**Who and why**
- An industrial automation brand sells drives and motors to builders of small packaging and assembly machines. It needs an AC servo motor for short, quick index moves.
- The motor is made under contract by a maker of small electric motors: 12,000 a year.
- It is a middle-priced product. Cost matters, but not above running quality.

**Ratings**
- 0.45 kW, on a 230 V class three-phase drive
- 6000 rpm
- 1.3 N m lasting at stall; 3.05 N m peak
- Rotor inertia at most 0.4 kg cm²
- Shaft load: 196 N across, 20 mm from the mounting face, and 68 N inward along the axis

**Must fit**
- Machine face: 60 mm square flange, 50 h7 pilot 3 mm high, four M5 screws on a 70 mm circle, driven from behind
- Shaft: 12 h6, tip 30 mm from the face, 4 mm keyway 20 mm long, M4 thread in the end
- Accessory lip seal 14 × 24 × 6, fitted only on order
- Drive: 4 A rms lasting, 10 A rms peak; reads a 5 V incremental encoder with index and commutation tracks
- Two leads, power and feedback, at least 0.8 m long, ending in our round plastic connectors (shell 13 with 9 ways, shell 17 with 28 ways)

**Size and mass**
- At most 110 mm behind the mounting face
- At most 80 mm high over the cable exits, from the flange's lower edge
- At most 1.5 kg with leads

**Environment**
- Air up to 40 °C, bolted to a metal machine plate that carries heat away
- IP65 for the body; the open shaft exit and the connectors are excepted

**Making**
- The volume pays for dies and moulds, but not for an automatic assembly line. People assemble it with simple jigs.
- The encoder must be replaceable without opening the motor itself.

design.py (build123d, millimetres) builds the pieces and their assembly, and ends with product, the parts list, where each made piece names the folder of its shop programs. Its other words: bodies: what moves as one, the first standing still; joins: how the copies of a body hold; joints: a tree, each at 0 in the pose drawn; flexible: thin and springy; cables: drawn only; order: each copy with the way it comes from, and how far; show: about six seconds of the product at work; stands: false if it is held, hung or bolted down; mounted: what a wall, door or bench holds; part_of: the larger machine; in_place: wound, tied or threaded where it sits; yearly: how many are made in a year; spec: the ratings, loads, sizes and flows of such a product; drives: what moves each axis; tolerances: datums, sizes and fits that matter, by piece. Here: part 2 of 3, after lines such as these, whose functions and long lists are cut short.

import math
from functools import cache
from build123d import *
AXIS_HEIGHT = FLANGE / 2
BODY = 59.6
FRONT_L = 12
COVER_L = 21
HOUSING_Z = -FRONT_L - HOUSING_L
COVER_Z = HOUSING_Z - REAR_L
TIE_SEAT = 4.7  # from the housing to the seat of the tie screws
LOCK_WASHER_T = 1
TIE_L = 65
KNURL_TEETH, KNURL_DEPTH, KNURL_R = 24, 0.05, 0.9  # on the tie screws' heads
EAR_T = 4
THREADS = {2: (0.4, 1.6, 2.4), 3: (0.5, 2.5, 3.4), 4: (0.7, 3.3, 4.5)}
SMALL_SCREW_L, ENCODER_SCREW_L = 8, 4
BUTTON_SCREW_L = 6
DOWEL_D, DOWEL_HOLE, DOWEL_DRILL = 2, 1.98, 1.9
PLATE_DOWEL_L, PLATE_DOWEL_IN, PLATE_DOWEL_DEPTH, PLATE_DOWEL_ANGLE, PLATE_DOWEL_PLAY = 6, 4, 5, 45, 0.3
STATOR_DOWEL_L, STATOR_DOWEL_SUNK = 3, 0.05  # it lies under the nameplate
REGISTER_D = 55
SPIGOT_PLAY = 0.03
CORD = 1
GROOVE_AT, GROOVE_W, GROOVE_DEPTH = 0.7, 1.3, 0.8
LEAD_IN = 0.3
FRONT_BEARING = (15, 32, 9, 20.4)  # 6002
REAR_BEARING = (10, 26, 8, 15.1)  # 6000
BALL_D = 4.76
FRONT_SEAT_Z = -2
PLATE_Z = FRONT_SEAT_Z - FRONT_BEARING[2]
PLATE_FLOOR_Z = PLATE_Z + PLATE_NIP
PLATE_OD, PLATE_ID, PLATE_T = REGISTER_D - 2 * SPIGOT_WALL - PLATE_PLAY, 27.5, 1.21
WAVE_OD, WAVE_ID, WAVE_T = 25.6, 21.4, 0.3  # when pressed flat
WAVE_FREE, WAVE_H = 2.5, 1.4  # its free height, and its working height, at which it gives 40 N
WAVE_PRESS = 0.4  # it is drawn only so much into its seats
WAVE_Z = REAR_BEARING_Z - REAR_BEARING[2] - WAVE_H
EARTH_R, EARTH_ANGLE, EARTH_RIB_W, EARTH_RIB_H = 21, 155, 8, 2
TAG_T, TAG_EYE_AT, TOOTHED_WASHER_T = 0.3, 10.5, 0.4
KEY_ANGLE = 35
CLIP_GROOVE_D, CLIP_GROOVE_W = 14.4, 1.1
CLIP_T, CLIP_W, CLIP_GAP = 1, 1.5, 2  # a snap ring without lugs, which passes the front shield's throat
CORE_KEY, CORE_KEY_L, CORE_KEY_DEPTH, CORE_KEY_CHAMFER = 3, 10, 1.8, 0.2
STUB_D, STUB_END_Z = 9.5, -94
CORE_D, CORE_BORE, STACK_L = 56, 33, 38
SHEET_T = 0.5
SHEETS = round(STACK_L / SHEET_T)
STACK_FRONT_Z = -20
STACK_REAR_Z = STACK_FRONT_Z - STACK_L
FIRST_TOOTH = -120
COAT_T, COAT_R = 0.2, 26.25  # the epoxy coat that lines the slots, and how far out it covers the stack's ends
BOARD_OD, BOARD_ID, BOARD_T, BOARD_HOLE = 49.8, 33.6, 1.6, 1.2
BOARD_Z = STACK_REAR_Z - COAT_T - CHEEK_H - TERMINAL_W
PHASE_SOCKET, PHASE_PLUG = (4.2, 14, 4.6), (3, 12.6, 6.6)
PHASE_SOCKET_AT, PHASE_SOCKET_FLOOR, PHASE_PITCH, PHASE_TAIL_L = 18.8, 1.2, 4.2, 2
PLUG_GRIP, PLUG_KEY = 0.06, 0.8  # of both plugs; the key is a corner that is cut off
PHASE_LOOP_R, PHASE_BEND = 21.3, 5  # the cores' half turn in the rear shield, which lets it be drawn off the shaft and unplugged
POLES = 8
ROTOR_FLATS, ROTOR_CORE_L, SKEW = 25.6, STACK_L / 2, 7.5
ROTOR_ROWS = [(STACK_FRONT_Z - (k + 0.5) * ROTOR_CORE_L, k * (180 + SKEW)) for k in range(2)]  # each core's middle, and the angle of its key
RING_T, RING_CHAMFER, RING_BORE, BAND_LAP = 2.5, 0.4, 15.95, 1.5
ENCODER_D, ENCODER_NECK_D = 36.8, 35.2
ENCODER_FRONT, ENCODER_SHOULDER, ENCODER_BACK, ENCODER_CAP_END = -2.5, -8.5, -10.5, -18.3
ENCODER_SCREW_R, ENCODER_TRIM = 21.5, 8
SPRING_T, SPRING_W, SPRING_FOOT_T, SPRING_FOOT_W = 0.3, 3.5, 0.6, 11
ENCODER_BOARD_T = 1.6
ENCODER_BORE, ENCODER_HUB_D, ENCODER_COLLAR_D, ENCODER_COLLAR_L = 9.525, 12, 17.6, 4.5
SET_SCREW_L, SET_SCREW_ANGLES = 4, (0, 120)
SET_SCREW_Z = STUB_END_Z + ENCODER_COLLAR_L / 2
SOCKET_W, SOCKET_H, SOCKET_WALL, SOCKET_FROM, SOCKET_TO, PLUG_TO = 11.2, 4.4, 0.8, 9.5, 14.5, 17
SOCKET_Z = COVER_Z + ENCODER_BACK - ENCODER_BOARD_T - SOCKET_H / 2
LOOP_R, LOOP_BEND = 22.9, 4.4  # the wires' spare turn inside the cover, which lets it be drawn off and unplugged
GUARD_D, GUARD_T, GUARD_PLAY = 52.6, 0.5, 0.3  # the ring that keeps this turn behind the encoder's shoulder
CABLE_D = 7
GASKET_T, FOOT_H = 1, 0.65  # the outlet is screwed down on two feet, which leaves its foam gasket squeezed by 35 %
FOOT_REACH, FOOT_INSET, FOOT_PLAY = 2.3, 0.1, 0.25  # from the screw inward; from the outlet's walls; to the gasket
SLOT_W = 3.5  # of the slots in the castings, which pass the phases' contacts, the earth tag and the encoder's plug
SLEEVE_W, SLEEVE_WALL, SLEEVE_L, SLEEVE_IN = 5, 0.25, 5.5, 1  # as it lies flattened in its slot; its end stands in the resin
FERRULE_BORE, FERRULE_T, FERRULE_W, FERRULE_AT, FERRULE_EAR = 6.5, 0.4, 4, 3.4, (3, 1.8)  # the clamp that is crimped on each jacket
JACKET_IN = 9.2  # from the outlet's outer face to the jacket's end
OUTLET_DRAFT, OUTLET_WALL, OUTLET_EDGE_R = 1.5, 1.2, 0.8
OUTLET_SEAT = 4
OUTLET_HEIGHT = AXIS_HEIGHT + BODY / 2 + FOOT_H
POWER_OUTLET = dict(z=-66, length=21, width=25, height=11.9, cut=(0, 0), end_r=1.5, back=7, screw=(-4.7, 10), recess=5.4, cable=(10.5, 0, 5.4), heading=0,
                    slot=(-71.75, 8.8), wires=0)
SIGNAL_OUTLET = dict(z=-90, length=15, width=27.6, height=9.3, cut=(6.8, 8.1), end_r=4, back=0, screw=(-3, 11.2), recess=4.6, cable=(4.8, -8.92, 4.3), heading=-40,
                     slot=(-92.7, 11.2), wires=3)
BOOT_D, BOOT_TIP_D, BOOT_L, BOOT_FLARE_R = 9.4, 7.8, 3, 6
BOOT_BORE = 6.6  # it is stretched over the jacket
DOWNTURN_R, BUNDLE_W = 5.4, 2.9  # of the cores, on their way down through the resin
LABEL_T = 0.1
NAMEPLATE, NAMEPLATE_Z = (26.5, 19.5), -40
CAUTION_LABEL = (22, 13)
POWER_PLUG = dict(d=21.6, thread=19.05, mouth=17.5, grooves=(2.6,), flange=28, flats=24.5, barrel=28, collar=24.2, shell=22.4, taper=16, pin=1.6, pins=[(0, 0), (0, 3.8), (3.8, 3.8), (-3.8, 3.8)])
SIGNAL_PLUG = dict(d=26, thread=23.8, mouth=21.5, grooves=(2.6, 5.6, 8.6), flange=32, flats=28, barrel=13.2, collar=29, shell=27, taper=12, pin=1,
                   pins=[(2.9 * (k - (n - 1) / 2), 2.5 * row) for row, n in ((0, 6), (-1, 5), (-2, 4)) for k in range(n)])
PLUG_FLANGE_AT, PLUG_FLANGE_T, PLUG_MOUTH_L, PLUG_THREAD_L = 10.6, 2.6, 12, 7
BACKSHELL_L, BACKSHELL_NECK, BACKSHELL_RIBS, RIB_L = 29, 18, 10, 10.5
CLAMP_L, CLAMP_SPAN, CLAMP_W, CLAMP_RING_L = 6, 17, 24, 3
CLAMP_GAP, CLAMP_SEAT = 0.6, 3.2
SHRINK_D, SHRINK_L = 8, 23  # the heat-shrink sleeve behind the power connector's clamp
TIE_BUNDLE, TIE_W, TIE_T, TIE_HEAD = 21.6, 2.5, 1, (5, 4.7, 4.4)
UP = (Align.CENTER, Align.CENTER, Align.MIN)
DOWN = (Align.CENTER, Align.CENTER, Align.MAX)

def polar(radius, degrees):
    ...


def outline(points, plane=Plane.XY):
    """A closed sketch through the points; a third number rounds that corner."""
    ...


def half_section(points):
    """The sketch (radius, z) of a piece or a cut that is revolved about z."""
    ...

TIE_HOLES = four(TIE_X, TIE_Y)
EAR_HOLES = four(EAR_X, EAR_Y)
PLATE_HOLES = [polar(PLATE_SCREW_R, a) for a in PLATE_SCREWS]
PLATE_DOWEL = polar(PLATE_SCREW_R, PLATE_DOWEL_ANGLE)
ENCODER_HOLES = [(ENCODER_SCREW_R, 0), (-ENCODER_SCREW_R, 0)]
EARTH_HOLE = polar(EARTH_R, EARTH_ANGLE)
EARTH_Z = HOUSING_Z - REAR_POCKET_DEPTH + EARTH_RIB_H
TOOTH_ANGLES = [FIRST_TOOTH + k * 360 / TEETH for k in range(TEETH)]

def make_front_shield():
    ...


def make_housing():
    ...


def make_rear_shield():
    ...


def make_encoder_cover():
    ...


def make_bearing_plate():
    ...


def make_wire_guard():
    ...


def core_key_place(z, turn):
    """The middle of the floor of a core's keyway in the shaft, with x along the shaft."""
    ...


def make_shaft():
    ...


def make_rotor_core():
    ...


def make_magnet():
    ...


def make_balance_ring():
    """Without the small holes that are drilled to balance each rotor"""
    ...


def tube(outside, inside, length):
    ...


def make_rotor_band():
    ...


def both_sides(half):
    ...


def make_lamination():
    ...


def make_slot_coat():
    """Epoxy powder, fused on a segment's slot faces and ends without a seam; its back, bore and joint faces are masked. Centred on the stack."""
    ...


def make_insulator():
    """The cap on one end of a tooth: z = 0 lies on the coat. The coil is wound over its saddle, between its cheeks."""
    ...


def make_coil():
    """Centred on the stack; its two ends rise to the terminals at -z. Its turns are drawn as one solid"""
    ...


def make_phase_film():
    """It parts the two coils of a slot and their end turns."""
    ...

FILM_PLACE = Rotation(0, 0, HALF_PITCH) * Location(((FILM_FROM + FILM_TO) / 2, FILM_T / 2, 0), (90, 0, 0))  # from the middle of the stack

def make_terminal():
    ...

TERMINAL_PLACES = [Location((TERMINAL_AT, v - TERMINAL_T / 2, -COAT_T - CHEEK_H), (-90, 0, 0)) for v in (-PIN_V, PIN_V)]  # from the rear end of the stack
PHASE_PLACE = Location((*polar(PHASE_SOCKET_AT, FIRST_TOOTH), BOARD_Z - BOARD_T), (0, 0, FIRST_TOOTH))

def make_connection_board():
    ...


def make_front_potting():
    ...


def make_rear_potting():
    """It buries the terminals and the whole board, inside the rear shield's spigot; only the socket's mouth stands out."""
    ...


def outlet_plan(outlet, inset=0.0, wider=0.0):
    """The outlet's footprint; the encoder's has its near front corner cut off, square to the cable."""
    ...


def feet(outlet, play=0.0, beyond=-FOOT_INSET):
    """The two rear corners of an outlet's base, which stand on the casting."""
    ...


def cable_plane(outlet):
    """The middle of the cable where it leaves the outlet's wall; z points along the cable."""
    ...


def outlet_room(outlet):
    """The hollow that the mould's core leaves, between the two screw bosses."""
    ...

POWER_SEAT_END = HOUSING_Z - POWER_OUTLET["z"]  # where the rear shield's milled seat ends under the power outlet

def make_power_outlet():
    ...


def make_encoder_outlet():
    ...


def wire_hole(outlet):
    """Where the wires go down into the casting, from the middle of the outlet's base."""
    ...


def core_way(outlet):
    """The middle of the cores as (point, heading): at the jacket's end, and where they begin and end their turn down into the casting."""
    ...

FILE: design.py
def ferrule_place(outlet):
    return cable_plane(outlet).offset(-FERRULE_AT - FERRULE_W).location


def outlet_potting(outlet):
    """Cast flush with the base, round the jacket's end, its clamp and the cores: it seals the lead, takes its pull from the clamp and presses the whole gasket."""
    (start, _), (turn, approach), (_, down) = core_way(outlet)
    with BuildPart() as resin:
        add(outlet_room(outlet))
        with Locations(cable_plane(outlet)):
            Cylinder(CABLE_D / 2, JACKET_IN, align=DOWN, mode=Mode.SUBTRACT)
        extrude(ferrule_place(outlet) * ferrule_outline(), amount=FERRULE_W, mode=Mode.SUBTRACT)
        with BuildSketch(Plane(turn, x_dir=down, z_dir=approach), mode=Mode.PRIVATE) as bundle:
            RectangleRounded(BUNDLE_W, BUNDLE_W, BUNDLE_W / 4)
        extrude(bundle.sketch, amount=-(turn - start).length - 2, mode=Mode.SUBTRACT)
        revolve(bundle.sketch, Axis(turn + down * DOWNTURN_R, approach.cross(down)), 100, mode=Mode.SUBTRACT)
        extrude(Pos(*wire_hole(outlet)) * sleeve_outline(), amount=SLEEVE_IN, mode=Mode.SUBTRACT)
    return resin.part


def make_power_outlet_potting():
    return outlet_potting(POWER_OUTLET)


def make_encoder_outlet_potting():
    return outlet_potting(SIGNAL_OUTLET)


def gasket(outlet, plan):
    with BuildPart() as sheet:
        with BuildSketch():
            add(plan)
            with Locations((wire_hole(outlet)[0], 0)):
                SlotOverall(outlet["slot"][1], SLOT_W, rotation=90, mode=Mode.SUBTRACT)
        extrude(amount=GASKET_T)
    return sheet.part


@cache
def make_power_gasket():
    """It lies between the feet, wholly on the rear shield's milled seat."""
    rear, side = -POWER_OUTLET["length"] / 2, POWER_OUTLET["screw"][1] - FOOT_REACH - FOOT_PLAY
    return gasket(POWER_OUTLET, outline(both_sides([(POWER_SEAT_END, side, OUTLET_EDGE_R), (rear, side, OUTLET_EDGE_R)])))


@cache
def make_encoder_gasket():
    with BuildSketch() as plan:
        add(outlet_plan(SIGNAL_OUTLET))
        fillet(plan.vertices(), OUTLET_EDGE_R)
        add(feet(SIGNAL_OUTLET, FOOT_PLAY, 3), mode=Mode.SUBTRACT)
    return gasket(SIGNAL_OUTLET, plan.sketch)


@cache
def make_cable_grommet():
    """It grips the jacket and spreads its bending; its flared end is bonded to the outlet."""
    bore, rim, tip = BOOT_BORE / 2, (BOOT_D / 2, LEAD_IN), (BOOT_TIP_D / 2, BOOT_L)
    with BuildPart() as boot:
        with BuildSketch(Plane.XZ):
            with BuildLine():
                Polyline(tip, (bore, BOOT_L), (bore, 0), (BOOT_D / 2, 0), rim)
                RadiusArc(rim, tip, BOOT_FLARE_R)
            make_face()
        revolve(axis=Axis.Z)
    return boot.part


def label(size):
    with BuildPart() as film:
        with BuildSketch():
            RectangleRounded(*size, 0.5)
        extrude(amount=LABEL_T)
    return film.part


@cache
def make_nameplate():
    return label(NAMEPLATE)


@cache
def make_caution_label():
    return label(CAUTION_LABEL)


# ======================================================================== bought parts
def screw(d, length, head_d, head_h, drive, rim=None):
    """Origin under the head, shank toward -z. drive: a hexagon socket's width, or "cross"; rim: where a domed head begins to curve."""
    r, point = d / 2, 0.12 * d
    with BuildPart() as part:
        with BuildSketch(Plane.XZ):
            with BuildLine():
                Polyline((0, head_h), (0, -length), (r - point, -length), (r, point - length), (r, 0), (head_d / 2, 0), (head_d / 2, rim or head_h - 0.3))
                crown = (0.25 * head_d if rim else head_d / 2 - 0.3, head_h)
                if rim:
                    RadiusArc((head_d / 2, rim), crown, -0.55 * head_d)
                else:
                    Line((head_d / 2, head_h - 0.3), crown)
                Line(crown, (0, head_h))
            make_face()
        revolve(axis=Axis.Z)
        with BuildSketch(Plane.XY.offset(head_h)):
            if drive == "cross":
                Rectangle(d, d / 4)
                Rectangle(d / 4, d)
            else:
                RegularPolygon(drive / 2, 6, major_radius=False)
        extrude(amount=-0.55 * head_h, mode=Mode.SUBTRACT)
    return part.part


def make_tie_screw():
    head_d, head_h = 5.5, 3
    with BuildPart() as part:
        add(screw(3, TIE_L, head_d, head_h, 2.5))
        with BuildSketch(Plane.XY.offset(0.4)):
            with PolarLocations(head_d / 2 - KNURL_DEPTH + KNURL_R, KNURL_TEETH):
                Circle(KNURL_R)
        extrude(amount=head_h, mode=Mode.SUBTRACT)
    return part.part


def make_button_screw():
    return screw(3, BUTTON_SCREW_L, 5.7, 1.65, 2, rim=0.3)


def make_pan_screw(length=SMALL_SCREW_L):
    return screw(2, length, 4, 1.6, "cross", rim=0.7)


def dowel(length):
    with BuildPart() as pin:
        Cylinder(DOWEL_D / 2, length, align=UP)
        chamfer(pin.edges().filter_by(GeomType.CIRCLE), 0.1 * DOWEL_D)
    return pin.part


def make_core_key():
    with BuildPart() as key:
        with BuildSketch():
            SlotOverall(CORE_KEY_L, CORE_KEY)
        extrude(amount=CORE_KEY)
        chamfer([edge for face in key.faces().filter_by(Plane.XY) for edge in face.edges()], CORE_KEY_CHAMFER)
    return key.part


def make_set_screw():
    with BuildPart() as part:
        Cylinder(1.5, SET_SCREW_L, align=DOWN)
        chamfer(part.edges().sort_by(Axis.Z)[0], 0.36)
        with BuildSketch():
            RegularPolygon(0.75, 6, major_radius=False)
        extrude(amount=-1.5, mode=Mode.SUBTRACT)
    return part.part


def make_lock_washer():
    with BuildPart() as washer:
        add(tube(5.6, 3.1, LOCK_WASHER_T))
        with Locations(Location((2.8, 0, LOCK_WASHER_T / 2), (30, 0, 0))):
            Box(3.4, 0.2, 4, mode=Mode.SUBTRACT)
    return washer.part


def make_toothed_washer():
    """As it lies when the screw has pressed its teeth flat."""
    with BuildPart() as washer:
        add(tube(6, 3.2, TOOTHED_WASHER_T))
        with PolarLocations(3, 9):
            Box(1.4, 0.5, 3 * TOOTHED_WASHER_T, mode=Mode.SUBTRACT)
    return washer.part


def ball_track(bearing, play=0.0):
    """The room that the balls sweep."""
    bore, outside, width, _ = bearing
    with BuildPart() as track:
        with Locations((0, 0, width / 2)):
            Torus((bore + outside) / 4, BALL_D / 2 + play)
    return track.part


def inner_ring(bearing):
    bore, _, width, outside = bearing
    with BuildPart() as ring:
        add(tube(outside, bore, width))
        add(ball_track(bearing, 0.03), mode=Mode.SUBTRACT)
    return ring.part


def outer_ring(bearing):
    """With its balls and its two seals, which lie a little below the faces."""
    _, outside, width, inner = bearing
    r, lip, seal = outside / 2, inner / 2 + 0.3, outside / 2 - 2.3
    with BuildPart() as ring:
        revolve(half_section([(lip, 0.2), (seal, 0.2), (seal, 0), (r - 0.3, 0), (r, 0.3), (r, width - 0.3), (r - 0.3, width), (seal, width), (seal, width - 0.2), (lip, width - 0.2)]), Axis.Z)
        add(ball_track(bearing))
    return ring.part


def make_wave_washer():
    def crest_line(radius):
        wave = (WAVE_H + WAVE_PRESS - WAVE_T) / 2
        return Edge.make_spline([(*polar(radius, a), wave + wave * math.cos(math.radians(3 * a))) for a in range(0, 360, 10)], periodic=True)

    with BuildPart() as washer:
        extrude(Face.make_surface_from_curves(crest_line(WAVE_ID / 2), crest_line(WAVE_OD / 2)), amount=WAVE_T, dir=(0, 0, 1))
    return washer.part


def make_snap_ring():
    with BuildPart() as ring:
        add(tube(CLIP_GROOVE_D + 2 * CLIP_W, CLIP_GROOVE_D, CLIP_T))
        with Locations((0, -CLIP_GROOVE_D / 2, 0)):
            Box(CLIP_GAP, 3 * CLIP_W, CLIP_T, align=UP, mode=Mode.SUBTRACT)
    return ring.part


def o_ring(register):
    """As it lies on the floor of its groove."""
    with BuildPart() as ring:
        Torus(register / 2 - GROOVE_DEPTH + CORD / 2, CORD / 2)
    return ring.part


def sleeve_outline(inset=0.0):
    with BuildSketch() as section:
        SlotOverall(SLEEVE_W - 2 * inset, SLOT_W - 0.04 - 2 * inset, rotation=90)
    return section.sketch


def make_wire_sleeve():
    with BuildPart() as sleeve:
        with BuildSketch():
            add(sleeve_outline())
            add(sleeve_outline(SLEEVE_WALL), mode=Mode.SUBTRACT)
        extrude(amount=SLEEVE_L)
    return sleeve.part


def ferrule_outline(inset=0.0):
    width, height = FERRULE_EAR
    with BuildSketch() as section:
        Circle(FERRULE_BORE / 2 + FERRULE_T - inset)
        RectangleRounded(width - 2 * inset, FERRULE_BORE / 2 + FERRULE_T + height - inset, 0.6 - inset, align=(Align.CENTER, Align.MAX))
    return section.sketch


def make_jacket_clamp():
    """As crimped: it bites into the jacket, and its ear stands out at -y."""
    with BuildPart() as clamp:
        with BuildSketch():
            add(ferrule_outline())
            add(ferrule_outline(FERRULE_T), mode=Mode.SUBTRACT)
        extrude(amount=FERRULE_W)
    return clamp.part


def keyed(width, depth):
    """The section of a plug, with one corner cut off so that it goes in one way only."""
    x, y = width / 2, depth / 2
    return outline([(x, y), (-x, y), (-x, PLUG_KEY - y), (PLUG_KEY - x, -y), (x, -y)])


def phase_socket_body():
    """z = 0 is the board's rear face."""
    with BuildPart() as body:
        Box(*PHASE_SOCKET, align=DOWN)
        with Locations(*[(0, v) for v in (-PHASE_PITCH, 0, PHASE_PITCH)]):
            Cylinder(BOARD_HOLE / 2 - 0.1, PHASE_TAIL_L, align=UP)
    return body.part


def make_phase_socket():
    """Open toward the rear; it grips the plug by its ends."""
    across, along, height = PHASE_PLUG
    with BuildPart() as socket:
        add(phase_socket_body())
        extrude(Pos(Z=-PHASE_SOCKET_FLOOR) * keyed(across, along - PLUG_GRIP), amount=height, dir=(0, 0, -1), mode=Mode.SUBTRACT)
    return socket.part


def make_phase_plug():
    """The cores enter by its end at +y; their contacts latch in it once they are through the rear shield's slot. The shield's floor keeps it from backing out."""
    across, along, height = PHASE_PLUG
    with BuildPart() as plug:
        extrude(keyed(across, along), amount=height, dir=(0, 0, -1))
    return plug.part


def make_earth_tag():
    with BuildPart() as tag:
        with BuildSketch():
            Circle(2.75)
            SlotCenterPoint((TAG_EYE_AT / 2, 0), (TAG_EYE_AT, 0), 3)
            Circle(1.6, mode=Mode.SUBTRACT)
            with Locations((TAG_EYE_AT, 0)):
                Circle(0.7, mode=Mode.SUBTRACT)
        extrude(amount=TAG_T)
    return tag.part


def make_encoder_spring():
    """z = 0 is the rear shield's face. A flat ring, on two slotted feet and riveted to the body between them: stiff in twist, it follows the shaft's run-out and growth."""
    r, ring = ENCODER_D / 2, ENCODER_FRONT + SPRING_T
    with BuildPart() as spring:
        with BuildSketch():
            RectangleRounded(2 * ENCODER_SCREW_R + 6, SPRING_FOOT_W, 2)
            Circle(r, mode=Mode.SUBTRACT)
            for middle in (0, 180):
                SlotArc(Edge.make_circle(ENCODER_SCREW_R, start_angle=middle - ENCODER_TRIM, end_angle=middle + ENCODER_TRIM), THREADS[2][2], mode=Mode.SUBTRACT)
        extrude(amount=-SPRING_FOOT_T)
        with BuildSketch():  # legs
            Circle(r + SPRING_T)
            Circle(r, mode=Mode.SUBTRACT)
            Rectangle(2 * ENCODER_D, SPRING_FOOT_W, mode=Mode.INTERSECT)
        extrude(amount=ring)
        with Locations((0, 0, ring)):
            add(tube(ENCODER_D, ENCODER_D - 2 * SPRING_W, SPRING_T))
            with PolarLocations(r - SPRING_W / 2, 2, 90):
                Cylinder(SPRING_W / 2 - 0.2, SPRING_T, align=DOWN)
    return spring.part


def make_encoder_body():
    """z = 0 as for the spring plate. Its two bearings, on which the hub runs, are not drawn"""
    r, neck, bore, floor = ENCODER_D / 2, ENCODER_NECK_D / 2, ENCODER_HUB_D / 2 + 0.5, ENCODER_FRONT - 3.5
    with BuildPart() as body:
        revolve(half_section([(bore, ENCODER_FRONT), (r, ENCODER_FRONT), (r, ENCODER_SHOULDER), (neck, ENCODER_SHOULDER), (neck, ENCODER_BACK + LEAD_IN), (neck - LEAD_IN, ENCODER_BACK),
                              (neck - 1.6, ENCODER_BACK), (neck - 1.6, floor), (bore, floor)]), Axis.Z)
    return body.part


def make_encoder_board():
    with BuildPart() as board:
        with BuildSketch():
            Circle(ENCODER_NECK_D / 2 - LEAD_IN)
            Circle(ENCODER_HUB_D / 2 + 0.5, mode=Mode.SUBTRACT)
        extrude(amount=-ENCODER_BOARD_T)
        with BuildSketch(Plane.XY.offset(-ENCODER_BOARD_T)):  # the two line drivers
            with PolarLocations(12.5, 2, 215, 110, endpoint=True):
                Rectangle(4, 10)
        extrude(amount=-1.5)
        with Locations((0, -12.5, 0)):
            Box(7, 5, 1.8, align=UP)  # the read head, over the disc
    return board.part


def make_encoder_cap():
    """z = 0 as for the spring plate. Pushed on the body's neck, it shuts in the turning hub and holds the wire guard; the wires leave by its notch."""
    r, bore, rim = ENCODER_D / 2, (ENCODER_NECK_D - PLUG_GRIP) / 2, ENCODER_SHOULDER - GUARD_T
    floor = ENCODER_CAP_END + SOCKET_WALL
    with BuildPart() as cap:
        revolve(half_section([(bore, rim), (r, rim), (r, ENCODER_CAP_END, 1), (0, ENCODER_CAP_END), (0, floor), (bore, floor)]), Axis.Z)
        with Locations((0, r, rim)):
            Box(SOCKET_W, 6, COVER_Z + rim - SOCKET_Z + SOCKET_H / 2, align=DOWN, mode=Mode.SUBTRACT)
    return cap.part


def plug_body(under=0.0):
    start = SOCKET_FROM + 1
    with BuildPart() as plug:
        extrude(Plane.XZ.offset(-start) * keyed(SOCKET_W - 2 * SOCKET_WALL - under, SOCKET_H - 2 * SOCKET_WALL), amount=PLUG_TO - start, dir=(0, 1, 0))
    return plug.part


def make_encoder_socket():
    """Open toward +y; it grips the plug by its ends."""
    with BuildPart() as socket:
        with Locations((0, (SOCKET_FROM + SOCKET_TO) / 2, 0)):
            Box(SOCKET_W, SOCKET_TO - SOCKET_FROM, SOCKET_H)
        add(plug_body(PLUG_GRIP), mode=Mode.SUBTRACT)
    return socket.part


def make_encoder_plug():
    return plug_body()


def make_encoder_hub():
    """With the code disc, and the collar that takes the set screws; z = 0 as for the spring plate."""
    bore, hub, collar, end, disc = ENCODER_BORE / 2, ENCODER_HUB_D / 2, ENCODER_COLLAR_D / 2, STUB_END_Z - COVER_Z, ENCODER_BACK + 2.1
    with BuildPart() as part:
        revolve(half_section([(bore + LEAD_IN, ENCODER_FRONT), (hub, ENCODER_FRONT), (hub, disc + 2), (hub + 3, disc + 2), (hub + 3, disc + 1), (15, disc + 1), (15, disc), (hub, disc),
                              (hub, end + ENCODER_COLLAR_L), (collar, end + ENCODER_COLLAR_L), (collar, end), (bore, end), (bore, ENCODER_FRONT - LEAD_IN)]), Axis.Z)
        with Locations(*[Location((0, 0, SET_SCREW_Z - COVER_Z), (0, 0, angle)) * Rotation(0, 90, 0) for angle in SET_SCREW_ANGLES]):
            Cylinder(1.5, collar, align=UP, mode=Mode.SUBTRACT)
    return part.part


def receptacle(plug):
    """z = 0 is the mouth; the cable leaves at +z."""
    r, thread, end = plug["d"] / 2, plug["thread"] / 2, plug["barrel"] + PLUG_THREAD_L
    with BuildPart() as shell:
        grooves = [p for z in plug["grooves"] for p in ((r, z - 0.8), (r - 0.9, z - 0.4), (r - 0.9, z + 0.4), (r, z + 0.8))]
        revolve(half_section([(plug["mouth"] / 2, 0), (r - 0.3, 0), (r, 0.3), *grooves, (r, plug["barrel"]), (thread, plug["barrel"]), (thread, end), (thread - 1.4, end), (thread - 1.4, end - 3), (0, end - 3),
                              (0, PLUG_MOUTH_L), (plug["mouth"] / 2, PLUG_MOUTH_L)]), Axis.Z)
        with BuildSketch(Plane.XY.offset(PLUG_FLANGE_AT)):  # flange with spanner flats
            Circle(plug["flange"] / 2)
            Rectangle(plug["flats"], plug["flange"], mode=Mode.INTERSECT)
            Circle(r - 1, mode=Mode.SUBTRACT)
        extrude(amount=PLUG_FLANGE_T)
        with BuildSketch():  # polarising keyways
            for angle, width in ((90, 3), (160, 1.4), (230, 1.4), (295, 1.4), (15, 1.4)):
                with PolarLocations(plug["mouth"] / 2, 1, angle):
                    Rectangle(1.2, width)
        extrude(amount=PLUG_MOUTH_L - 1, mode=Mode.SUBTRACT)
        with Locations(*[(*p, PLUG_MOUTH_L) for p in plug["pins"]]):
            Cylinder(plug["pin"] / 2, end, align=UP, mode=Mode.SUBTRACT)
    return shell.part


def contact(plug):
    """z = 0 is the receptacle's mouth."""
    with BuildPart() as pin:
        with Locations((0, 0, PLUG_MOUTH_L - 7)):
            Cylinder(plug["pin"] / 2, plug["barrel"] + PLUG_THREAD_L - PLUG_MOUTH_L + 7, align=UP)
        fillet(pin.edges().sort_by(Axis.Z)[0], plug["pin"] * 0.4)
    return pin.part

def clamp_section(side):
    """The saddle (side -1) or the bar (side 1) of the cable clamp."""
    with BuildSketch() as half:
        Ellipse(CLAMP_W / 2, BACKSHELL_NECK / 2)
        Rectangle(CLAMP_W, BACKSHELL_NECK, align=(Align.CENTER, Align.MIN if side > 0 else Align.MAX), mode=Mode.INTERSECT)
        Circle(CABLE_D / 2, mode=Mode.SUBTRACT)
        if side > 0:
            Rectangle(CLAMP_W, 2 * CLAMP_GAP, mode=Mode.SUBTRACT)
            with Locations((-CLAMP_SPAN / 2 - 2.6, CLAMP_SEAT + 5), (CLAMP_SPAN / 2 + 2.6, CLAMP_SEAT + 5)):
                Rectangle(10, 10, mode=Mode.SUBTRACT)
    return half.sketch


def backshell(plug):
    """z = 0 is its mouth, which is screwed over the receptacle."""
    r, neck, bore, cone = plug["shell"] / 2, BACKSHELL_NECK / 2, plug["thread"] / 2, plug["taper"]
    with BuildPart() as shell:
        revolve(half_section([(bore, 0), (plug["collar"] / 2, 0), (plug["collar"] / 2, 1.6), (r, 2), (r, cone, 20), (neck, BACKSHELL_L), (neck - 2.5, BACKSHELL_L), (bore - 0.6, cone), (bore, PLUG_THREAD_L + 0.5)]), Axis.Z)
        with PolarLocations(r - 0.4, BACKSHELL_RIBS, 180 / BACKSHELL_RIBS):  # grip ribs
            with Locations((0, 0, 1.6)):
                add(grip_rib())
        extrude(Pos(Z=BACKSHELL_L) * clamp_section(-1), amount=CLAMP_L, dir=(0, 0, 1))
        with Locations((0, 0, BACKSHELL_L + CLAMP_L)):
            add(tube(BACKSHELL_NECK, BACKSHELL_NECK - 3.5, CLAMP_RING_L))
        with Locations(*[Location((side * CLAMP_SPAN / 2, 0, BACKSHELL_L + CLAMP_L / 2), (90, 0, 0)) for side in (-1, 1)]):
            Cylinder(1, BACKSHELL_NECK, mode=Mode.SUBTRACT)
    return shell.part


@cache
def grip_rib():
    with BuildPart() as rib:
        Cylinder(1.2, RIB_L, align=UP)
        fillet(rib.edges().sort_by(Axis.Z)[-1], 1)
    return rib.part


def make_clamp_bar():
    with BuildPart() as bar:
        extrude(clamp_section(1), amount=CLAMP_L / 2 - 0.2, both=True)
        with Locations(*[Location((side * CLAMP_SPAN / 2, 0, 0), (90, 0, 0)) for side in (-1, 1)]):
            Cylinder(1.1, BACKSHELL_NECK, mode=Mode.SUBTRACT)
    return bar.part


def make_cable_tie():
    """Round a bundle along z, with its head at +y."""
    r = TIE_BUNDLE / 2
    with BuildPart() as tie:
        with BuildSketch():
            Circle(r + TIE_T)
            Circle(r, mode=Mode.SUBTRACT)
        extrude(amount=TIE_W / 2, both=True)
        with BuildSketch(Plane.XZ.offset(-r - 0.2)):
            RectangleRounded(*TIE_HEAD[:2], 0.8)
        extrude(amount=-TIE_HEAD[2])
        with Locations((0, r + TIE_HEAD[2], 0)):
            Box(TIE_T, 2, TIE_W)  # the tail, cut off
    return tie.part


# ======================================================================== assembly
MOTOR = Plane((0, 0, AXIS_HEIGHT), x_dir=(0, 1, 0), z_dir=(1, 0, 0)).location
OVER = Location((0, 0, 0), (0, 180, 0))


def at(z, turn=0, spot=(0, 0)):
    """A place at that station, turned about the shaft, and then moved off it."""
    return MOTOR * Location((0, 0, z), (0, 0, turn)) * Location((*spot, 0))


def on_top(outlet, x=0, y=0, z=0):
    return Location((outlet["z"] + x, y, OUTLET_HEIGHT + z))


def lying(origin, heading, rise, roll=0):
    """A place whose z points to that heading and rises by that angle, with its y upward unless it is rolled."""
    return Location(origin, (0, 0, heading + 90)) * Rotation(90 - rise, 0, 0) * Rotation(0, 0, roll)


POWER_PLACE = lying((-186, -17.5, 20.4), 52, -10, roll=-5)
SIGNAL_PLACE = lying((-195, 25, 18), 52, -7.5, roll=73)
TIE_PLACE = lying((-26, 15, 73.5), 36, -16)

POWER_COILS = [
    (-41, 3, 66), (-29, 16.5, 67), (-28, 34, 61.5), (-30, 48, 47.5), (-29, 61.5, 33.5), (-32.5, 76.5, 22), (-45, 88, 14.5), (-64, 91.5, 11),
    (-82.5, 86, 12), (-96, 74, 19), (-100.5, 60, 32), (-95, 48.5, 46.5), (-82, 39.5, 58), (-66.5, 28.5, 65), (-52.5, 15, 69), (-38, 5.5, 74.5),
    (-21, 9.5, 76), (-6, 22.5, 68.5), (2.5, 38, 59), (4.5, 54.5, 47), (0.5, 71.5, 37.5), (-9.5, 87.5, 30), (-25, 98.5, 24.5), (-43.5, 104.5, 19),
    (-63, 105.5, 14.5), (-82, 99.5, 12.5), (-97.5, 88, 16), (-104, 73.5, 27.5), (-102, 60.5, 42), (-93.5, 50, 56.5), (-80.5, 40, 68.5), (-64.5, 30, 76.5),
    (-47, 21, 79), (-28, 20.5, 78.5), (-14.5, 32, 73.5), (-7.5, 47, 63), (-4, 63, 51.5), (-3, 80.5, 42), (-8, 97.5, 33), (-20.5, 110, 24.5),
    (-37.5, 114, 16.5), (-55.5, 110, 9.5), (-73, 101, 5), (-89.5, 89.5, 4), (-105, 77, 4), (-120.5, 64.5, 4),
]
SIGNAL_COILS = [
    (-73, -18, 67), (-54, -16.5, 72.5), (-37.5, -5, 72.5), (-23, 9, 69), (-13, 26.5, 65), (-13.5, 43.5, 55), (-13.5, 59.5, 42.5), (-10, 75.5, 30.5),
    (-12, 89.5, 16.5), (-26.5, 97, 6), (-46, 94.5, 4), (-64.5, 85.5, 6), (-80, 73, 11), (-93, 60, 20.5), (-103, 47.5, 33.5), (-106, 35.5, 50),
    (-98.5, 24.5, 64.5), (-83, 15, 74.5), (-63.5, 8.5, 79.5), (-42.5, 8, 82.5), (-23, 14.5, 80.5), (-8, 27.5, 74), (-0.5, 45, 65.5), (0.5, 63.5, 58),
    (-4, 81.5, 49), (-13, 96.5, 39.5), (-27, 107.5, 30), (-44.5, 114, 21.5), (-63.5, 114.5, 15.5), (-82.5, 109.5, 13), (-99, 98, 15.5), (-109, 83, 23.5),
    (-111.5, 67, 35), (-106, 52.5, 47.5), (-94.5, 40, 59), (-79.5, 29.5, 68.5), (-62, 20, 74.5), (-43, 13, 76.5), (-26, 15.5, 73.5), (-19, 29.5, 67.5),
    (-20.5, 46.5, 59), (-24.5, 61, 46.5), (-25, 75, 33), (-26, 90, 20.5), (-33.5, 103.5, 9.5), (-48.5, 113, 4), (-67, 118, 4), (-86.5, 117.5, 4.5),
    (-105, 112.5, 4.5), (-122.5, 104.5, 4.5), (-138, 93, 6), (-151.5, 80, 8.5),
]
CORE_WIRE_D, SIGNAL_WIRE_D, STRAND_D, JACKET_END = 1.4, 0.8, 1.2, 26


def cable(d, finish, way):
    return {"d": d, "finish": finish, "through": [["frame", list(Vector(point)), list(Vector(heading).normalized())] for point, heading in way]}


def lead(outlet, coils, place, plug, straight):
    """From inside the outlet, through its grommet and round the coils, into the connector; it runs straight for that length behind the clamp."""
    wall = Plane(on_top(outlet) * cable_plane(outlet).location)
    back = Plane(place * Pos(Z=plug["barrel"]))
    start = [(wall.origin + wall.z_dir * run, wall.z_dir) for run in (-JACKET_IN, BOOT_L)]
    end = [(back.origin + back.z_dir * run, -back.z_dir) for run in (BACKSHELL_L + CLAMP_L + straight, JACKET_END)]
    points = [start[-1][0], *map(Vector, coils), end[0][0]]
    middle = [(b, (b - a).normalized() / (b - a).length + (c - b).normalized() / (c - b).length) for a, b, c in zip(points, points[1:], points[2:])]
    return cable(CABLE_D, "#343233 rubber", start + middle + end)


def crimped(d, finish, place, plug, in_jacket, pin):
    """A wire in a backshell, from the end of the jacket to its pin."""
    back = Plane(place * Pos(Z=plug["barrel"]))
    return cable(d, finish, [(back.from_local_coords(point), -back.z_dir) for point in ((*in_jacket, JACKET_END), (*pin, PLUG_THREAD_L))])


def in_shield(radius, angle, z, heading):
    """A point of a wire in the rear shield; heading is (outward, round, forward)."""
    out, along = Vector(0, *polar(1, angle)), Vector(0, *polar(1, angle + 90))
    return Vector(z, 0, AXIS_HEIGHT) + out * radius, out * heading[0] + along * heading[1] + Vector(heading[2], 0, 0)


def through_outlet(outlet, aside, outside):
    """A core's points in the resin: so far to the left of the bundle's middle, and so far to the outside of its turn."""
    (start, heading), (turn, approach), (end, down) = core_way(outlet)
    points = [(start, heading, down.cross(heading), -down), (turn, approach, down.cross(approach), -down), (end, down, down.cross(approach), approach)]
    return [(on_top(outlet).position + point - left * aside + out * outside, way) for point, way, left, out in points]


def power_core(finish, side, layer, way):
    """One of the four cores: out of the jacket, down through the rear shield's wall, and on along its way."""
    *resin, (base, down) = through_outlet(POWER_OUTLET, -CORE_STEP * side, CORE_STEP * layer)
    return cable(CORE_WIRE_D, finish, [*resin, (base, down), ((base.X, base.Y, AXIS_HEIGHT + PHASE_TURN_AT), down), *way])


def phase_core(finish, side, layer):
    """Half a turn round the rear bearing's hub, and into the end of the phases' plug."""
    radius, z = PHASE_LOOP_R + CORE_STEP * side, POWER_OUTLET["slot"][0] - CORE_STEP * layer
    loop = [in_shield(radius, PHASE_LOOP_FROM + (PHASE_LOOP_TO - PHASE_LOOP_FROM) * k / 4, z, ROUND) for k in range(5)]
    plug = Plane(MOTOR * PHASE_PLACE * Pos(CORE_STEP * side, PHASE_PLUG[1] / 2, 1.5 - PHASE_SOCKET_FLOOR - PHASE_PLUG[2] - CORE_STEP * layer))
    return power_core(finish, side, layer, [*loop, (plug.origin, -plug.y_dir)])


def strand(finish, side, layer):
    """Down through the cover's wall, once round inside it, and into the plug."""
    step, across = 0.65 * layer, SIGNAL_OUTLET["wires"] + LOOP_BEND
    *resin, (base, down) = through_outlet(SIGNAL_OUTLET, 0.65 * side, step)
    wall = math.sqrt((LOOP_R + LOOP_BEND) ** 2 - across**2)
    before_plug = math.sqrt((LOOP_R - LOOP_BEND) ** 2 - PLUG_TO**2)
    first, last = math.degrees(math.atan2(wall, across)), math.degrees(math.atan2(PLUG_TO, -before_plug)) - 360
    rise = SOCKET_Z - SIGNAL_OUTLET["slot"][0]
    loop = [in_shield(LOOP_R + step, first + (last - first) * k / 7, base.X + rise * k / 7, ROUND) for k in range(8)]
    return cable(STRAND_D, finish, [*resin, (base, down), ((base.X, base.Y, AXIS_HEIGHT + wall), down), *loop, ((base.X + rise, LOOP_BEND + step - before_plug, AXIS_HEIGHT + PLUG_TO), down)])


ROUND, CORE_STEP = (0, -1, 0), CORE_WIRE_D / 2 + 0.02
PHASE_TURN_AT = math.sqrt((PHASE_LOOP_R + PHASE_BEND) ** 2 - PHASE_BEND**2)
PHASE_LOOP_FROM, PHASE_LOOP_TO = math.degrees(math.atan2(PHASE_TURN_AT, PHASE_BEND)), FIRST_TOOTH + 50
TAG_PLACE = at(EARTH_Z + TOOTHED_WASHER_T, EARTH_ANGLE, (EARTH_R, 0)) * Rotation(0, 0, -100)
CABLES = [
    lead(POWER_OUTLET, POWER_COILS, POWER_PLACE, POWER_PLUG, SHRINK_L),
    lead(SIGNAL_OUTLET, SIGNAL_COILS, SIGNAL_PLACE, SIGNAL_PLUG, CLAMP_RING_L),
    *[phase_core(finish, side, layer) for finish, side, layer in (("red plastic", -1, 1), ("white plastic", 1, 1), ("black plastic", 1, -1))],
    power_core("green-yellow plastic", -1, -1, [in_shield(PHASE_LOOP_R + CORE_STEP, 180 - PHASE_LOOP_FROM, -70.9, (0, 1, 0.05)), ((TAG_PLACE * Pos(TAG_EYE_AT, 0, TAG_T + CORE_WIRE_D / 2)).position, (0, -0.85, -0.5))]),
    *[strand(finish, side, layer) for finish, side, layer in (("red plastic", 1, 1), ("blue plastic", 1, -1), ("yellow plastic", -1, 1), ("grey plastic", -1, -1))],
    *[crimped(CORE_WIRE_D, finish, POWER_PLACE, POWER_PLUG, (0.45 * x, 0.45 * y - 0.9), (x, y)) for finish, (x, y) in zip(("green-yellow plastic", "white plastic", "red plastic", "black plastic"), POWER_PLUG["pins"])],
    *[crimped(SIGNAL_WIRE_D, "grey plastic", SIGNAL_PLACE, SIGNAL_PLUG, (0.33 * x, 0.33 * y + 0.6), (x, y)) for x, y in SIGNAL_PLUG["pins"]],
]

if __name__ == "__main__":
    lamination, insulator, coil, terminal, magnet = make_lamination(), make_insulator(), make_coil(), make_terminal(), make_magnet()
    tie_screw, lock_washer, button_screw, pan_screw, small_o_ring = make_tie_screw(), make_lock_washer(), make_button_screw(), make_pan_screw(), o_ring(REGISTER_D)
    power_pin, signal_pin, clamp_bar = contact(POWER_PLUG), contact(SIGNAL_PLUG), make_clamp_bar()
    rows = [(z, KEY_ANGLE + turn) for z, turn in ROTOR_ROWS]
    outlets, groove = (POWER_OUTLET, SIGNAL_OUTLET), GROOVE_AT + GROOVE_W / 2
    clamps = [place * Pos(Z=plug["barrel"] + BACKSHELL_L + CLAMP_L / 2) for place, plug in ((POWER_PLACE, POWER_PLUG), (SIGNAL_PLACE, SIGNAL_PLUG))]
    clamp_screws = [[clamp * Location((side * CLAMP_SPAN / 2, CLAMP_SEAT, 0), (-90, 0, 0)) for side in (-1, 1)] for clamp in clamps]
    assembly = Compound(children=[
        at(0) * make_front_shield(),  # Front shield-1
        at(HOUSING_Z) * make_housing(),  # Housing-1
        at(HOUSING_Z) * make_rear_shield(),  # Rear shield-1
        at(COVER_Z) * make_encoder_cover(),  # Encoder cover-1
        *[at(z) * small_o_ring for z in (-FRONT_L - groove, COVER_Z - groove)],  # Spigot O-ring
        at(HOUSING_Z + groove) * o_ring(CORE_D),  # Housing O-ring-1
        *[at(HOUSING_Z - TIE_SEAT, 0, p) * OVER * lock_washer for p in TIE_HOLES],  # Lock washer
        *[at(HOUSING_Z - TIE_SEAT - LOCK_WASHER_T, 0, p) * OVER * tie_screw for p in TIE_HOLES],  # Tie screw
        *[at(COVER_Z - EAR_T, 0, p) * OVER * pan_screw for p in EAR_HOLES],  # Cover screw
        *[at(STACK_FRONT_Z - (k + 1) * SHEET_T, tooth) * lamination for tooth in TOOTH_ANGLES for k in range(SHEETS)],  # Stator lamination
        *[at(STACK_FRONT_Z - STACK_L / 2, tooth) * make_slot_coat() for tooth in TOOTH_ANGLES],  # Slot coat
        *[at(z, tooth) * Rotation(flip, 0, 0) * Pos(Z=COAT_T) * insulator for tooth in TOOTH_ANGLES for z, flip in ((STACK_FRONT_Z, 0), (STACK_REAR_Z, 180))],  # Tooth insulator
        *[at(STACK_FRONT_Z - STACK_L / 2, tooth) * coil for tooth in TOOTH_ANGLES],  # Stator coil
        *[at(STACK_REAR_Z, tooth) * place * terminal for tooth in TOOTH_ANGLES for place in TERMINAL_PLACES],  # Coil terminal
        *[at(STACK_FRONT_Z - STACK_L / 2, tooth) * FILM_PLACE * make_phase_film() for tooth in TOOTH_ANGLES],  # Phase film
        at(BOARD_Z - BOARD_T) * make_connection_board(),  # Connection board-1
        MOTOR * PHASE_PLACE * make_phase_socket(),  # Phase socket-1
        MOTOR * PHASE_PLACE * Pos(Z=-PHASE_SOCKET_FLOOR) * make_phase_plug(),  # Phase plug-1
        at(NAMEPLATE_Z, 0, (STATOR_DOWEL_SUNK - BODY / 2, 0)) * Rotation(0, 90, 0) * dowel(STATOR_DOWEL_L),  # Stator dowel-1
        at(STACK_FRONT_Z) * make_front_potting(),  # Front potting-1
        at(STACK_REAR_Z) * make_rear_potting(),  # Rear potting-1
        at(EARTH_Z, 0, EARTH_HOLE) * make_toothed_washer(),  # Toothed washer-1
        TAG_PLACE * make_earth_tag(),  # Earth tag-1
        at(EARTH_Z + TOOTHED_WASHER_T + TAG_T, 0, EARTH_HOLE) * button_screw,  # Earth screw-1
        at(0, KEY_ANGLE) * make_shaft(),  # Shaft-1
        *[at(z) * make_balance_ring() for z in (STACK_FRONT_Z, STACK_REAR_Z - RING_T)],  # Balance ring
        *[MOTOR * core_key_place(*row) * make_core_key() for row in rows],  # Core key
        *[at(z - ROTOR_CORE_L / 2, turn) * make_rotor_core() for z, turn in rows],  # Rotor core
        *[at(z, turn + k * 360 / POLES, (ROTOR_FLATS / 2, 0)) * magnet for z, turn in rows for k in range(POLES)],  # Rotor magnet
        at(STACK_REAR_Z - BAND_LAP) * make_rotor_band(),  # Rotor band-1
        at(PLATE_Z) * inner_ring(FRONT_BEARING),  # Front bearing inner ring-1
        at(PLATE_Z) * outer_ring(FRONT_BEARING),  # Front bearing outer ring-1
        at(FRONT_SEAT_Z) * make_snap_ring(),  # Snap ring-1
        at(PLATE_FLOOR_Z + PLATE_DOWEL_IN - PLATE_DOWEL_L, 0, PLATE_DOWEL) * dowel(PLATE_DOWEL_L),  # Plate dowel-1
        at(PLATE_Z - PLATE_T) * make_bearing_plate(),  # Bearing plate-1
        *[at(PLATE_Z - PLATE_T, 0, p) * OVER * button_screw for p in PLATE_HOLES],  # Plate screw
        at(WAVE_Z + WAVE_H) * inner_ring(REAR_BEARING),  # Rear bearing inner ring-1
        at(WAVE_Z + WAVE_H) * outer_ring(REAR_BEARING),  # Rear bearing outer ring-1
        at(WAVE_Z - WAVE_PRESS / 2) * make_wave_washer(),  # Wave washer-1
        at(COVER_Z) * make_encoder_spring(),  # Encoder spring plate-1
        at(COVER_Z) * make_encoder_body(),  # Encoder body-1
        at(COVER_Z + ENCODER_BACK) * make_encoder_board(),  # Encoder board-1
        at(SOCKET_Z) * make_encoder_socket(),  # Encoder socket-1
        at(SOCKET_Z) * make_encoder_plug(),  # Encoder plug-1
        at(COVER_Z, KEY_ANGLE) * make_encoder_hub(),  # Encoder hub-1
        *[at(SET_SCREW_Z, KEY_ANGLE + angle, (STUB_D / 2 + SET_SCREW_L, 0)) * Rotation(0, 90, 0) * make_set_screw() for angle in SET_SCREW_ANGLES],  # Hub set screw
        *[at(COVER_Z - SPRING_FOOT_T, 0, p) * OVER * make_pan_screw(ENCODER_SCREW_L) for p in ENCODER_HOLES],  # Encoder screw
        at(COVER_Z + ENCODER_SHOULDER - GUARD_T) * make_wire_guard(),  # Wire guard-1
        at(COVER_Z) * make_encoder_cap(),  # Encoder cap-1
        *[on_top(o, *wire_hole(o), SLEEVE_IN - SLEEVE_L) * make_wire_sleeve() for o in outlets],  # Wire sleeve
        *[on_top(o) * ferrule_place(o) * make_jacket_clamp() for o in outlets],  # Jacket clamp
        on_top(POWER_OUTLET, z=-FOOT_H) * make_power_gasket(),  # Power gasket-1
        on_top(POWER_OUTLET) * make_power_outlet(),  # Power outlet-1
        on_top(POWER_OUTLET) * make_power_outlet_potting(),  # Power outlet potting-1
        on_top(SIGNAL_OUTLET, z=-FOOT_H) * make_encoder_gasket(),  # Encoder gasket-1
        on_top(SIGNAL_OUTLET) * make_encoder_outlet(),  # Encoder outlet-1
        on_top(SIGNAL_OUTLET) * make_encoder_outlet_potting(),  # Encoder outlet potting-1
        *[on_top(o, o["screw"][0], side * o["screw"][1], OUTLET_SEAT) * pan_screw for o in outlets for side in (-1, 1)],  # Outlet screw
        *[on_top(o) * cable_plane(o).location * make_cable_grommet() for o in outlets],  # Cable grommet
        POWER_PLACE * receptacle(POWER_PLUG),  # Power connector-1
        *[POWER_PLACE * Pos(*p) * power_pin for p in POWER_PLUG["pins"]],  # Power pin
        POWER_PLACE * Pos(Z=POWER_PLUG["barrel"]) * backshell(POWER_PLUG),  # Power backshell-1
        clamps[0] * clamp_bar,  # Power cable clamp-1
        *[place * pan_screw for place in clamp_screws[0]],  # Power clamp screw
        clamps[0] * Pos(Z=CLAMP_L / 2) * tube(SHRINK_D, CABLE_D, SHRINK_L),  # Shrink sleeve-1
        SIGNAL_PLACE * receptacle(SIGNAL_PLUG),  # Feedback connector-1
        *[SIGNAL_PLACE * Pos(*p) * signal_pin for p in SIGNAL_PLUG["pins"]],  # Feedback pin
        SIGNAL_PLACE * Pos(Z=SIGNAL_PLUG["barrel"]) * backshell(SIGNAL_PLUG),  # Feedback backshell-1
        clamps[1] * clamp_bar,  # Feedback cable clamp-1
        *[place * pan_screw for place in clamp_screws[1]],  # Feedback clamp screw
        TIE_PLACE * make_cable_tie(),  # Cable tie-1
        Location((NAMEPLATE_Z, -BODY / 2, AXIS_HEIGHT), (90, 0, 0)) * make_nameplate(),  # Nameplate-1
        at(COVER_Z - COVER_L) * OVER * make_caution_label(),  # Caution label-1
    ])


def copies(name, count, first=1):
    return [f"{name}-{k}" for k in range(first, first + count)]


def put(what, way=None, travel=0):
    step = {"put": [what] if isinstance(what, str) else what}
    return {**step, "from": list(way), "travel": travel} if way else step


FORE, AFT, ABOVE, BELOW = (1, 0, 0), (-1, 0, 0), (0, 0, 1), (0, 0, -1)


def outward(angle):
    return (0, *polar(1, angle))


def stack(k):
    return copies("Stator lamination", SHEETS, k * SHEETS + 1)


def segment_steps(k):
    """The terminals reach over the coil, so they go in after it is wound."""
    first, *rest = stack(k)
    front, rear = copies("Tooth insulator", 2, 2 * k + 1)
    return [put(first), *[put(sheet, AFT, 2) for sheet in rest], {"put": [f"Slot coat-{k + 1}"], "in_place": "poured"}, put(front, FORE, 5), put(rear, AFT, 5),
            {"put": [f"Stator coil-{k + 1}"], "in_place": "wound"}, put(copies("Coil terminal", 2, 2 * k + 1), AFT, 8)]


def segment_joins(k):
    """The laminations are bonded by their baked varnish coat, the insulators by the slot coat as it cures, and the film by the potting resin."""
    sheets, caps, terminals, coil, coat = stack(k), copies("Tooth insulator", 2, 2 * k + 1), copies("Coil terminal", 2, 2 * k + 1), f"Stator coil-{k + 1}", f"Slot coat-{k + 1}"
    return [*[[a, b, "glue"] for a, b in zip(sheets, sheets[1:])], [sheets[0], "Front potting-1", "glue"], [sheets[-1], "Rear potting-1", "glue"],
            [coat, sheets[0], "glue"], [coat, sheets[-1], "glue"], *[join for cap in caps for join in ([cap, coat, "glue"], [coil, cap, "tie"])], [f"Phase film-{k + 1}", "Front potting-1", "glue"],
            *[join for t in terminals for join in ([t, caps[1], "press"], [t, coil, "solder"], [t, "Connection board-1", "solder"])]]


def outlet_steps(k, name, outlet):
    """The lead is threaded through grommet and wall, its clamp is crimped on and the outlet is potted, base up. The sleeve is on the cores before their plug."""
    return [put(f"{name} outlet-1"), put(f"Cable grommet-{k}", (*polar(1, outlet["heading"]), 0), 10), put(f"Jacket clamp-{k}", BELOW, 12),
            {"put": [f"{name} outlet potting-1"], "in_place": "poured"}, put(f"Wire sleeve-{k}", BELOW, 5), put(f"{name} gasket-1", BELOW, 10)]


def outlet_joins(k, name):
    resin = f"{name} outlet potting-1"
    return [[f"Cable grommet-{k}", f"{name} outlet-1", "glue"], *[[part, resin, "glue"] for part in (f"{name} outlet-1", f"Jacket clamp-{k}", f"Wire sleeve-{k}", f"{name} gasket-1")]]


def spigot_fits(d, z, way, **place):
    """The limits of a spigot's two lands and of its groove's root."""
    lands = [{"at": [0, (d - SPIGOT_PLAY) / 2, z + way * h], "size": "h7", **place} for h in (GROOVE_AT / 2, GROOVE_AT * 1.5 + GROOVE_W)]
    return [*lands, {"at": [0, d / 2 - GROOVE_DEPTH, z + way * (GROOVE_AT + GROOVE_W / 2)], "size": "js9"}]


MAGNETS = copies("Rotor magnet", 2 * POLES)
POWER_PARTS = ["Power connector-1", *copies("Power pin", len(POWER_PLUG["pins"])), "Power backshell-1", "Power cable clamp-1", *copies("Power clamp screw", 2)]
SIGNAL_PARTS = ["Feedback connector-1", *copies("Feedback pin", len(SIGNAL_PLUG["pins"])), "Feedback backshell-1", "Feedback cable clamp-1", *copies("Feedback clamp screw", 2)]
ENCODER = "hollow-shaft incremental encoder 36.8 mm with own bearings and spring plate, 2000 lines with index and U V W tracks, 5 V 100 mA, 6000 rpm, 120 C"
POWER_CONNECTOR = "circular plastic connector plug, shell 13, 9 ways, 4 pins, with backshell and cable clamp, 600 V 13 A"
SIGNAL_CONNECTOR = "circular plastic connector plug, shell 17, 28 ways, 15 pins, with backshell and cable clamp, 60 V 5 A"
CLAMP_THREADS = [{"male": False, "d": 2, "pitch": 0.4, "from": [x, 0, BACKSHELL_L + CLAMP_L / 2], "to": [x, -6, BACKSHELL_L + CLAMP_L / 2]} for x in (-CLAMP_SPAN / 2, CLAMP_SPAN / 2)]
CLAMP_SCREW_THREAD = [{"male": True, "d": 2, "pitch": 0.4, "from": [0, 0, 0], "to": [0, 0, -SMALL_SCREW_L]}]
STATOR_RESIN = "filled epoxy potting resin for vacuum casting, 1 W/m K, 180 C"
BLACK, STEEL, RESIN = "#262627 plastic", "bright steel", "#5a3a22 plastic"

product = {
    "name": "AC servo motor, 60 mm flange, 0.45 kW",
    "yearly": 12000,
    "pieces": {
        "Front shield": {"folder": "front_shield", "material": "aluminium A380", "finish": "aluminium"},
        "Housing": {"folder": "housing", "material": "aluminium 6063-T6", "finish": "#101012 gloss paint", "inside": "aluminium"},
        "Rear shield": {"folder": "rear_shield", "material": "aluminium A380", "finish": "aluminium"},
        "Encoder cover": {"folder": "encoder_cover", "material": "aluminium A380", "finish": "aluminium"},
        "Bearing plate": {"folder": "bearing_plate", "material": "steel DC01", "finish": "zinc steel"},
        "Shaft": {"folder": "shaft", "material": "steel C45", "finish": STEEL},
        "Rotor core": {"folder": "rotor_core", "material": "sintered steel", "finish": "steel"},
        "Balance ring": {"folder": "balance_ring", "material": "brass C360", "finish": "brass"},
        "Stator lamination": {"folder": "stator_lamination", "material": "electrical steel M400-50A", "finish": "steel"},
        "Tooth insulator": {"folder": "tooth_insulator", "material": "PPS-GF40", "finish": "#cdb98f plastic"},
        "Coil terminal": {"folder": "coil_terminal", "material": "brass C260", "finish": "tin"},
        "Connection board": {"folder": "connection_board", "material": "FR4", "finish": "green"},
        "Power outlet": {"folder": "power_outlet", "material": "PBT-GF30 V0", "finish": BLACK},
        "Encoder outlet": {"folder": "encoder_outlet", "material": "PBT-GF30 V0", "finish": BLACK},
        # Both gaskets are of self-adhesive, closed-cell silicone foam
        "Power gasket": {"folder": "power_gasket", "material": "foam", "finish": "black rubber"},
        "Encoder gasket": {"folder": "encoder_gasket", "material": "foam", "finish": "black rubber"},
        "Cable grommet": {"folder": "cable_grommet", "material": "rubber NBR", "finish": "black rubber"},
        "Nameplate": {"folder": "nameplate", "material": "PET", "finish": "#f1ece6 plastic"},
        # The caution label is printed with the hot-surface sign
        "Caution label": {"folder": "caution_label", "material": "PET", "finish": "#e3c62c plastic"},
        "Phase film": {"folder": "phase_film", "material": "PET", "finish": "white plastic"},
        "Wire guard": {"folder": "wire_guard", "material": "PET", "finish": "white plastic"},
        "Stator coil": {"bought": "enamelled copper winding wire 0.63, grade 2, 200 C, 43 turns", "material": "copper", "finish": "copper", "grams": 11.7},
        "Slot coat": {"bought": "epoxy coating resin powder for slot insulation, 180 C, 30 kV/mm, fused 0.2 thick", "material": "epoxy", "finish": "#2f6f8f plastic", "grams": 0.37},
        "Phase socket": {"bought": "keyed board socket, 3 ways, 4.2 pitch, 600 V 13 A, 150 C", "material": "PA6-GF30", "finish": "white plastic", "grams": 0.4},
        "Phase plug": {"bought": "keyed crimp plug, side entry, 3 ways, 4.2 pitch, 600 V 13 A, 150 C", "material": "PA6-GF30", "finish": "white plastic", "grams": 0.5},
        "Front potting": {"bought": STATOR_RESIN, "material": "epoxy", "finish": RESIN, "grams": 6},
        "Rear potting": {"bought": STATOR_RESIN, "material": "epoxy", "finish": RESIN, "grams": 12},
        "Power outlet potting": {"bought": "flexible epoxy potting resin, 130 C, 3.1 ml", "material": "epoxy", "finish": RESIN, "grams": 4.3},
        "Encoder outlet potting": {"bought": "flexible epoxy potting resin, 130 C, 1.5 ml", "material": "epoxy", "finish": RESIN, "grams": 2.1},
        "Rotor magnet": {"bought": "neodymium loaf magnet N45SH 18.8 x 9.8 x 3", "material": "neodymium", "finish": "nickel", "grams": 3.3},
        "Rotor band": {"bought": "glass-fibre banding tape 0.2, resin-impregnated", "material": "glass fibre", "finish": "#c9b36b plastic", "grams": 1.6},
        "Front bearing inner ring": {"bought": "BEARING 6002"},
        "Front bearing outer ring": {"bought": "BEARING 6002"},
        "Rear bearing inner ring": {"bought": "BEARING 6000"},
        "Rear bearing outer ring": {"bought": "BEARING 6000"},
        "Wave washer": {"bought": f"wave spring washer for bearing 6000, {WAVE_OD} x {WAVE_ID} x {WAVE_T} when flat, 3 waves, {WAVE_FREE} high when free, 40 N at {WAVE_H}",
                        "material": "spring steel", "finish": STEEL, "grams": 0.365, "flexible": True},
        "Snap ring": {"bought": "snap ring for shafts SW 15, without lugs, 1.5 x 1, groove 14.4 x 1.1", "material": "spring steel", "finish": "blackened spring steel", "grams": 0.56},

        "Core key": {"bought": "parallel key DIN6885 A 3 x 3 x 10, steel C45", "material": "steel C45", "finish": STEEL, "grams": 0.66},
        "Plate dowel": {"bought": "ISO2338 2x6"},
        "Stator dowel": {"bought": "ISO2338 2x3"},
        "Spigot O-ring": {"bought": "ORING 53x1", "material": "rubber FKM"},
        "Housing O-ring": {"bought": "ORING 54x1", "material": "rubber FKM"},
        "Tie screw": {"bought": "ISO4762 M3x65", "finish": "nickel"},
        "Lock washer": {"bought": "spring lock washer M3, DIN 7980, square section, 3.1 x 5.6 x 1", "material": "zinc steel", "finish": "zinc steel", "grams": 0.13},
        "Plate screw": {"bought": "ISO7380 M3x6, thread lock"},
        "Earth screw": {"bought": "ISO7380 M3x6"},
        "Cover screw": {"bought": "ISO7045 M2x8, thread lock", "finish": "nickel"},
        "Encoder screw": {"bought": "ISO7045 M2x4, thread lock", "finish": "nickel"},
        "Outlet screw": {"bought": "ISO7045 M2x8, thread lock", "finish": "nickel"},
        "Hub set screw": {"bought": "ISO4026 M3x4, thread lock"},
        "Earth tag": {"bought": "solder tag M3, straight", "material": "brass, tinned", "finish": "tinned", "grams": 0.105},
        "Toothed washer": {"bought": "serrated lock washer DIN 6798 A, M3, 3.2 x 6 x 0.4", "material": "spring steel", "finish": "zinc steel", "grams": 0.05},
        "Wire sleeve": {"bought": "silicone-coated glass sleeving, bore 4, wall 0.25, 200 C, cut to length", "material": "glass fibre", "finish": "white plastic", "grams": 0.02},
        "Jacket clamp": {"bought": "single-ear clamp 7, band 4 x 0.4, stainless", "material": "stainless steel 304", "finish": "stainless steel", "grams": 0.3},
        "Shrink sleeve": {"bought": "heat-shrink sleeve 9.5 / 4.8, polyolefin, 125 C, cut to length", "material": "polyolefin", "finish": "#3b3a3b plastic", "grams": 0.3, "flexible": True},
        "Encoder spring plate": {"bought": ENCODER, "material": "stainless spring steel 301", "finish": "stainless steel", "grams": 1.6, "flexible": True},
        "Encoder body": {"bought": ENCODER, "material": "aluminium", "finish": "black anodised aluminium", "grams": 16},
        "Encoder board": {"bought": ENCODER, "material": "FR4", "finish": "green", "grams": 4},
        "Encoder socket": {"bought": ENCODER, "material": "PA6", "finish": "white plastic", "grams": 0.4},
        "Encoder hub": {"bought": ENCODER, "material": "brass", "finish": "brass", "grams": 13,
                        "threads": [{"male": False, "d": 3, "pitch": 0.5, "from": [*polar(ENCODER_COLLAR_D / 2, angle), SET_SCREW_Z - COVER_Z], "to": [*polar(STUB_D / 2, angle), SET_SCREW_Z - COVER_Z]}
                                    for angle in SET_SCREW_ANGLES]},
        "Encoder cap": {"bought": "push-on cap for 36.8 mm encoder, 120 C", "material": "PA6-GF30", "finish": BLACK, "grams": 2.1},
        "Encoder plug": {"bought": "keyed crimp plug, 2 x 8 ways, 1.0 pitch, 1 A", "material": "PA6", "finish": "white plastic", "grams": 0.25},
        "Power connector": {"bought": POWER_CONNECTOR, "material": "PA6-GF30", "finish": BLACK, "grams": 8},
        "Power pin": {"bought": POWER_CONNECTOR, "material": "brass", "finish": "gold", "grams": 0.5},
        "Power backshell": {"bought": POWER_CONNECTOR, "material": "PA6-GF30", "finish": BLACK, "grams": 5, "threads": CLAMP_THREADS},
        "Power cable clamp": {"bought": POWER_CONNECTOR, "material": "PA6-GF30", "finish": BLACK, "grams": 0.6},
        "Power clamp screw": {"bought": POWER_CONNECTOR, "material": "steel", "finish": "zinc steel", "grams": 0.3, "threads": CLAMP_SCREW_THREAD},
        "Feedback connector": {"bought": SIGNAL_CONNECTOR, "material": "PA6-GF30", "finish": BLACK, "grams": 7},
        "Feedback pin": {"bought": SIGNAL_CONNECTOR, "material": "brass", "finish": "gold", "grams": 0.12},
        "Feedback backshell": {"bought": SIGNAL_CONNECTOR, "material": "PA6-GF30", "finish": BLACK, "grams": 7, "threads": CLAMP_THREADS},
        "Feedback cable clamp": {"bought": SIGNAL_CONNECTOR, "material": "PA6-GF30", "finish": BLACK, "grams": 0.6},
        "Feedback clamp screw": {"bought": SIGNAL_CONNECTOR, "material": "steel", "finish": "zinc steel", "grams": 0.3, "threads": CLAMP_SCREW_THREAD},
        "Cable tie": {"bought": "cable tie 2.5 x 100, nylon, 80 N", "material": "pa66", "finish": "black plastic", "grams": 0.3, "flexible": True},
    },
    "bodies": {"frame": ["Front shield-1"],
               "rotor": ["Shaft-1", *copies("Balance ring", 2), *copies("Core key", 2), *copies("Rotor core", 2), *MAGNETS, "Rotor band-1", "Front bearing inner ring-1", "Rear bearing inner ring-1",
                         "Snap ring-1", "Encoder hub-1", *copies("Hub set screw", 2)]},
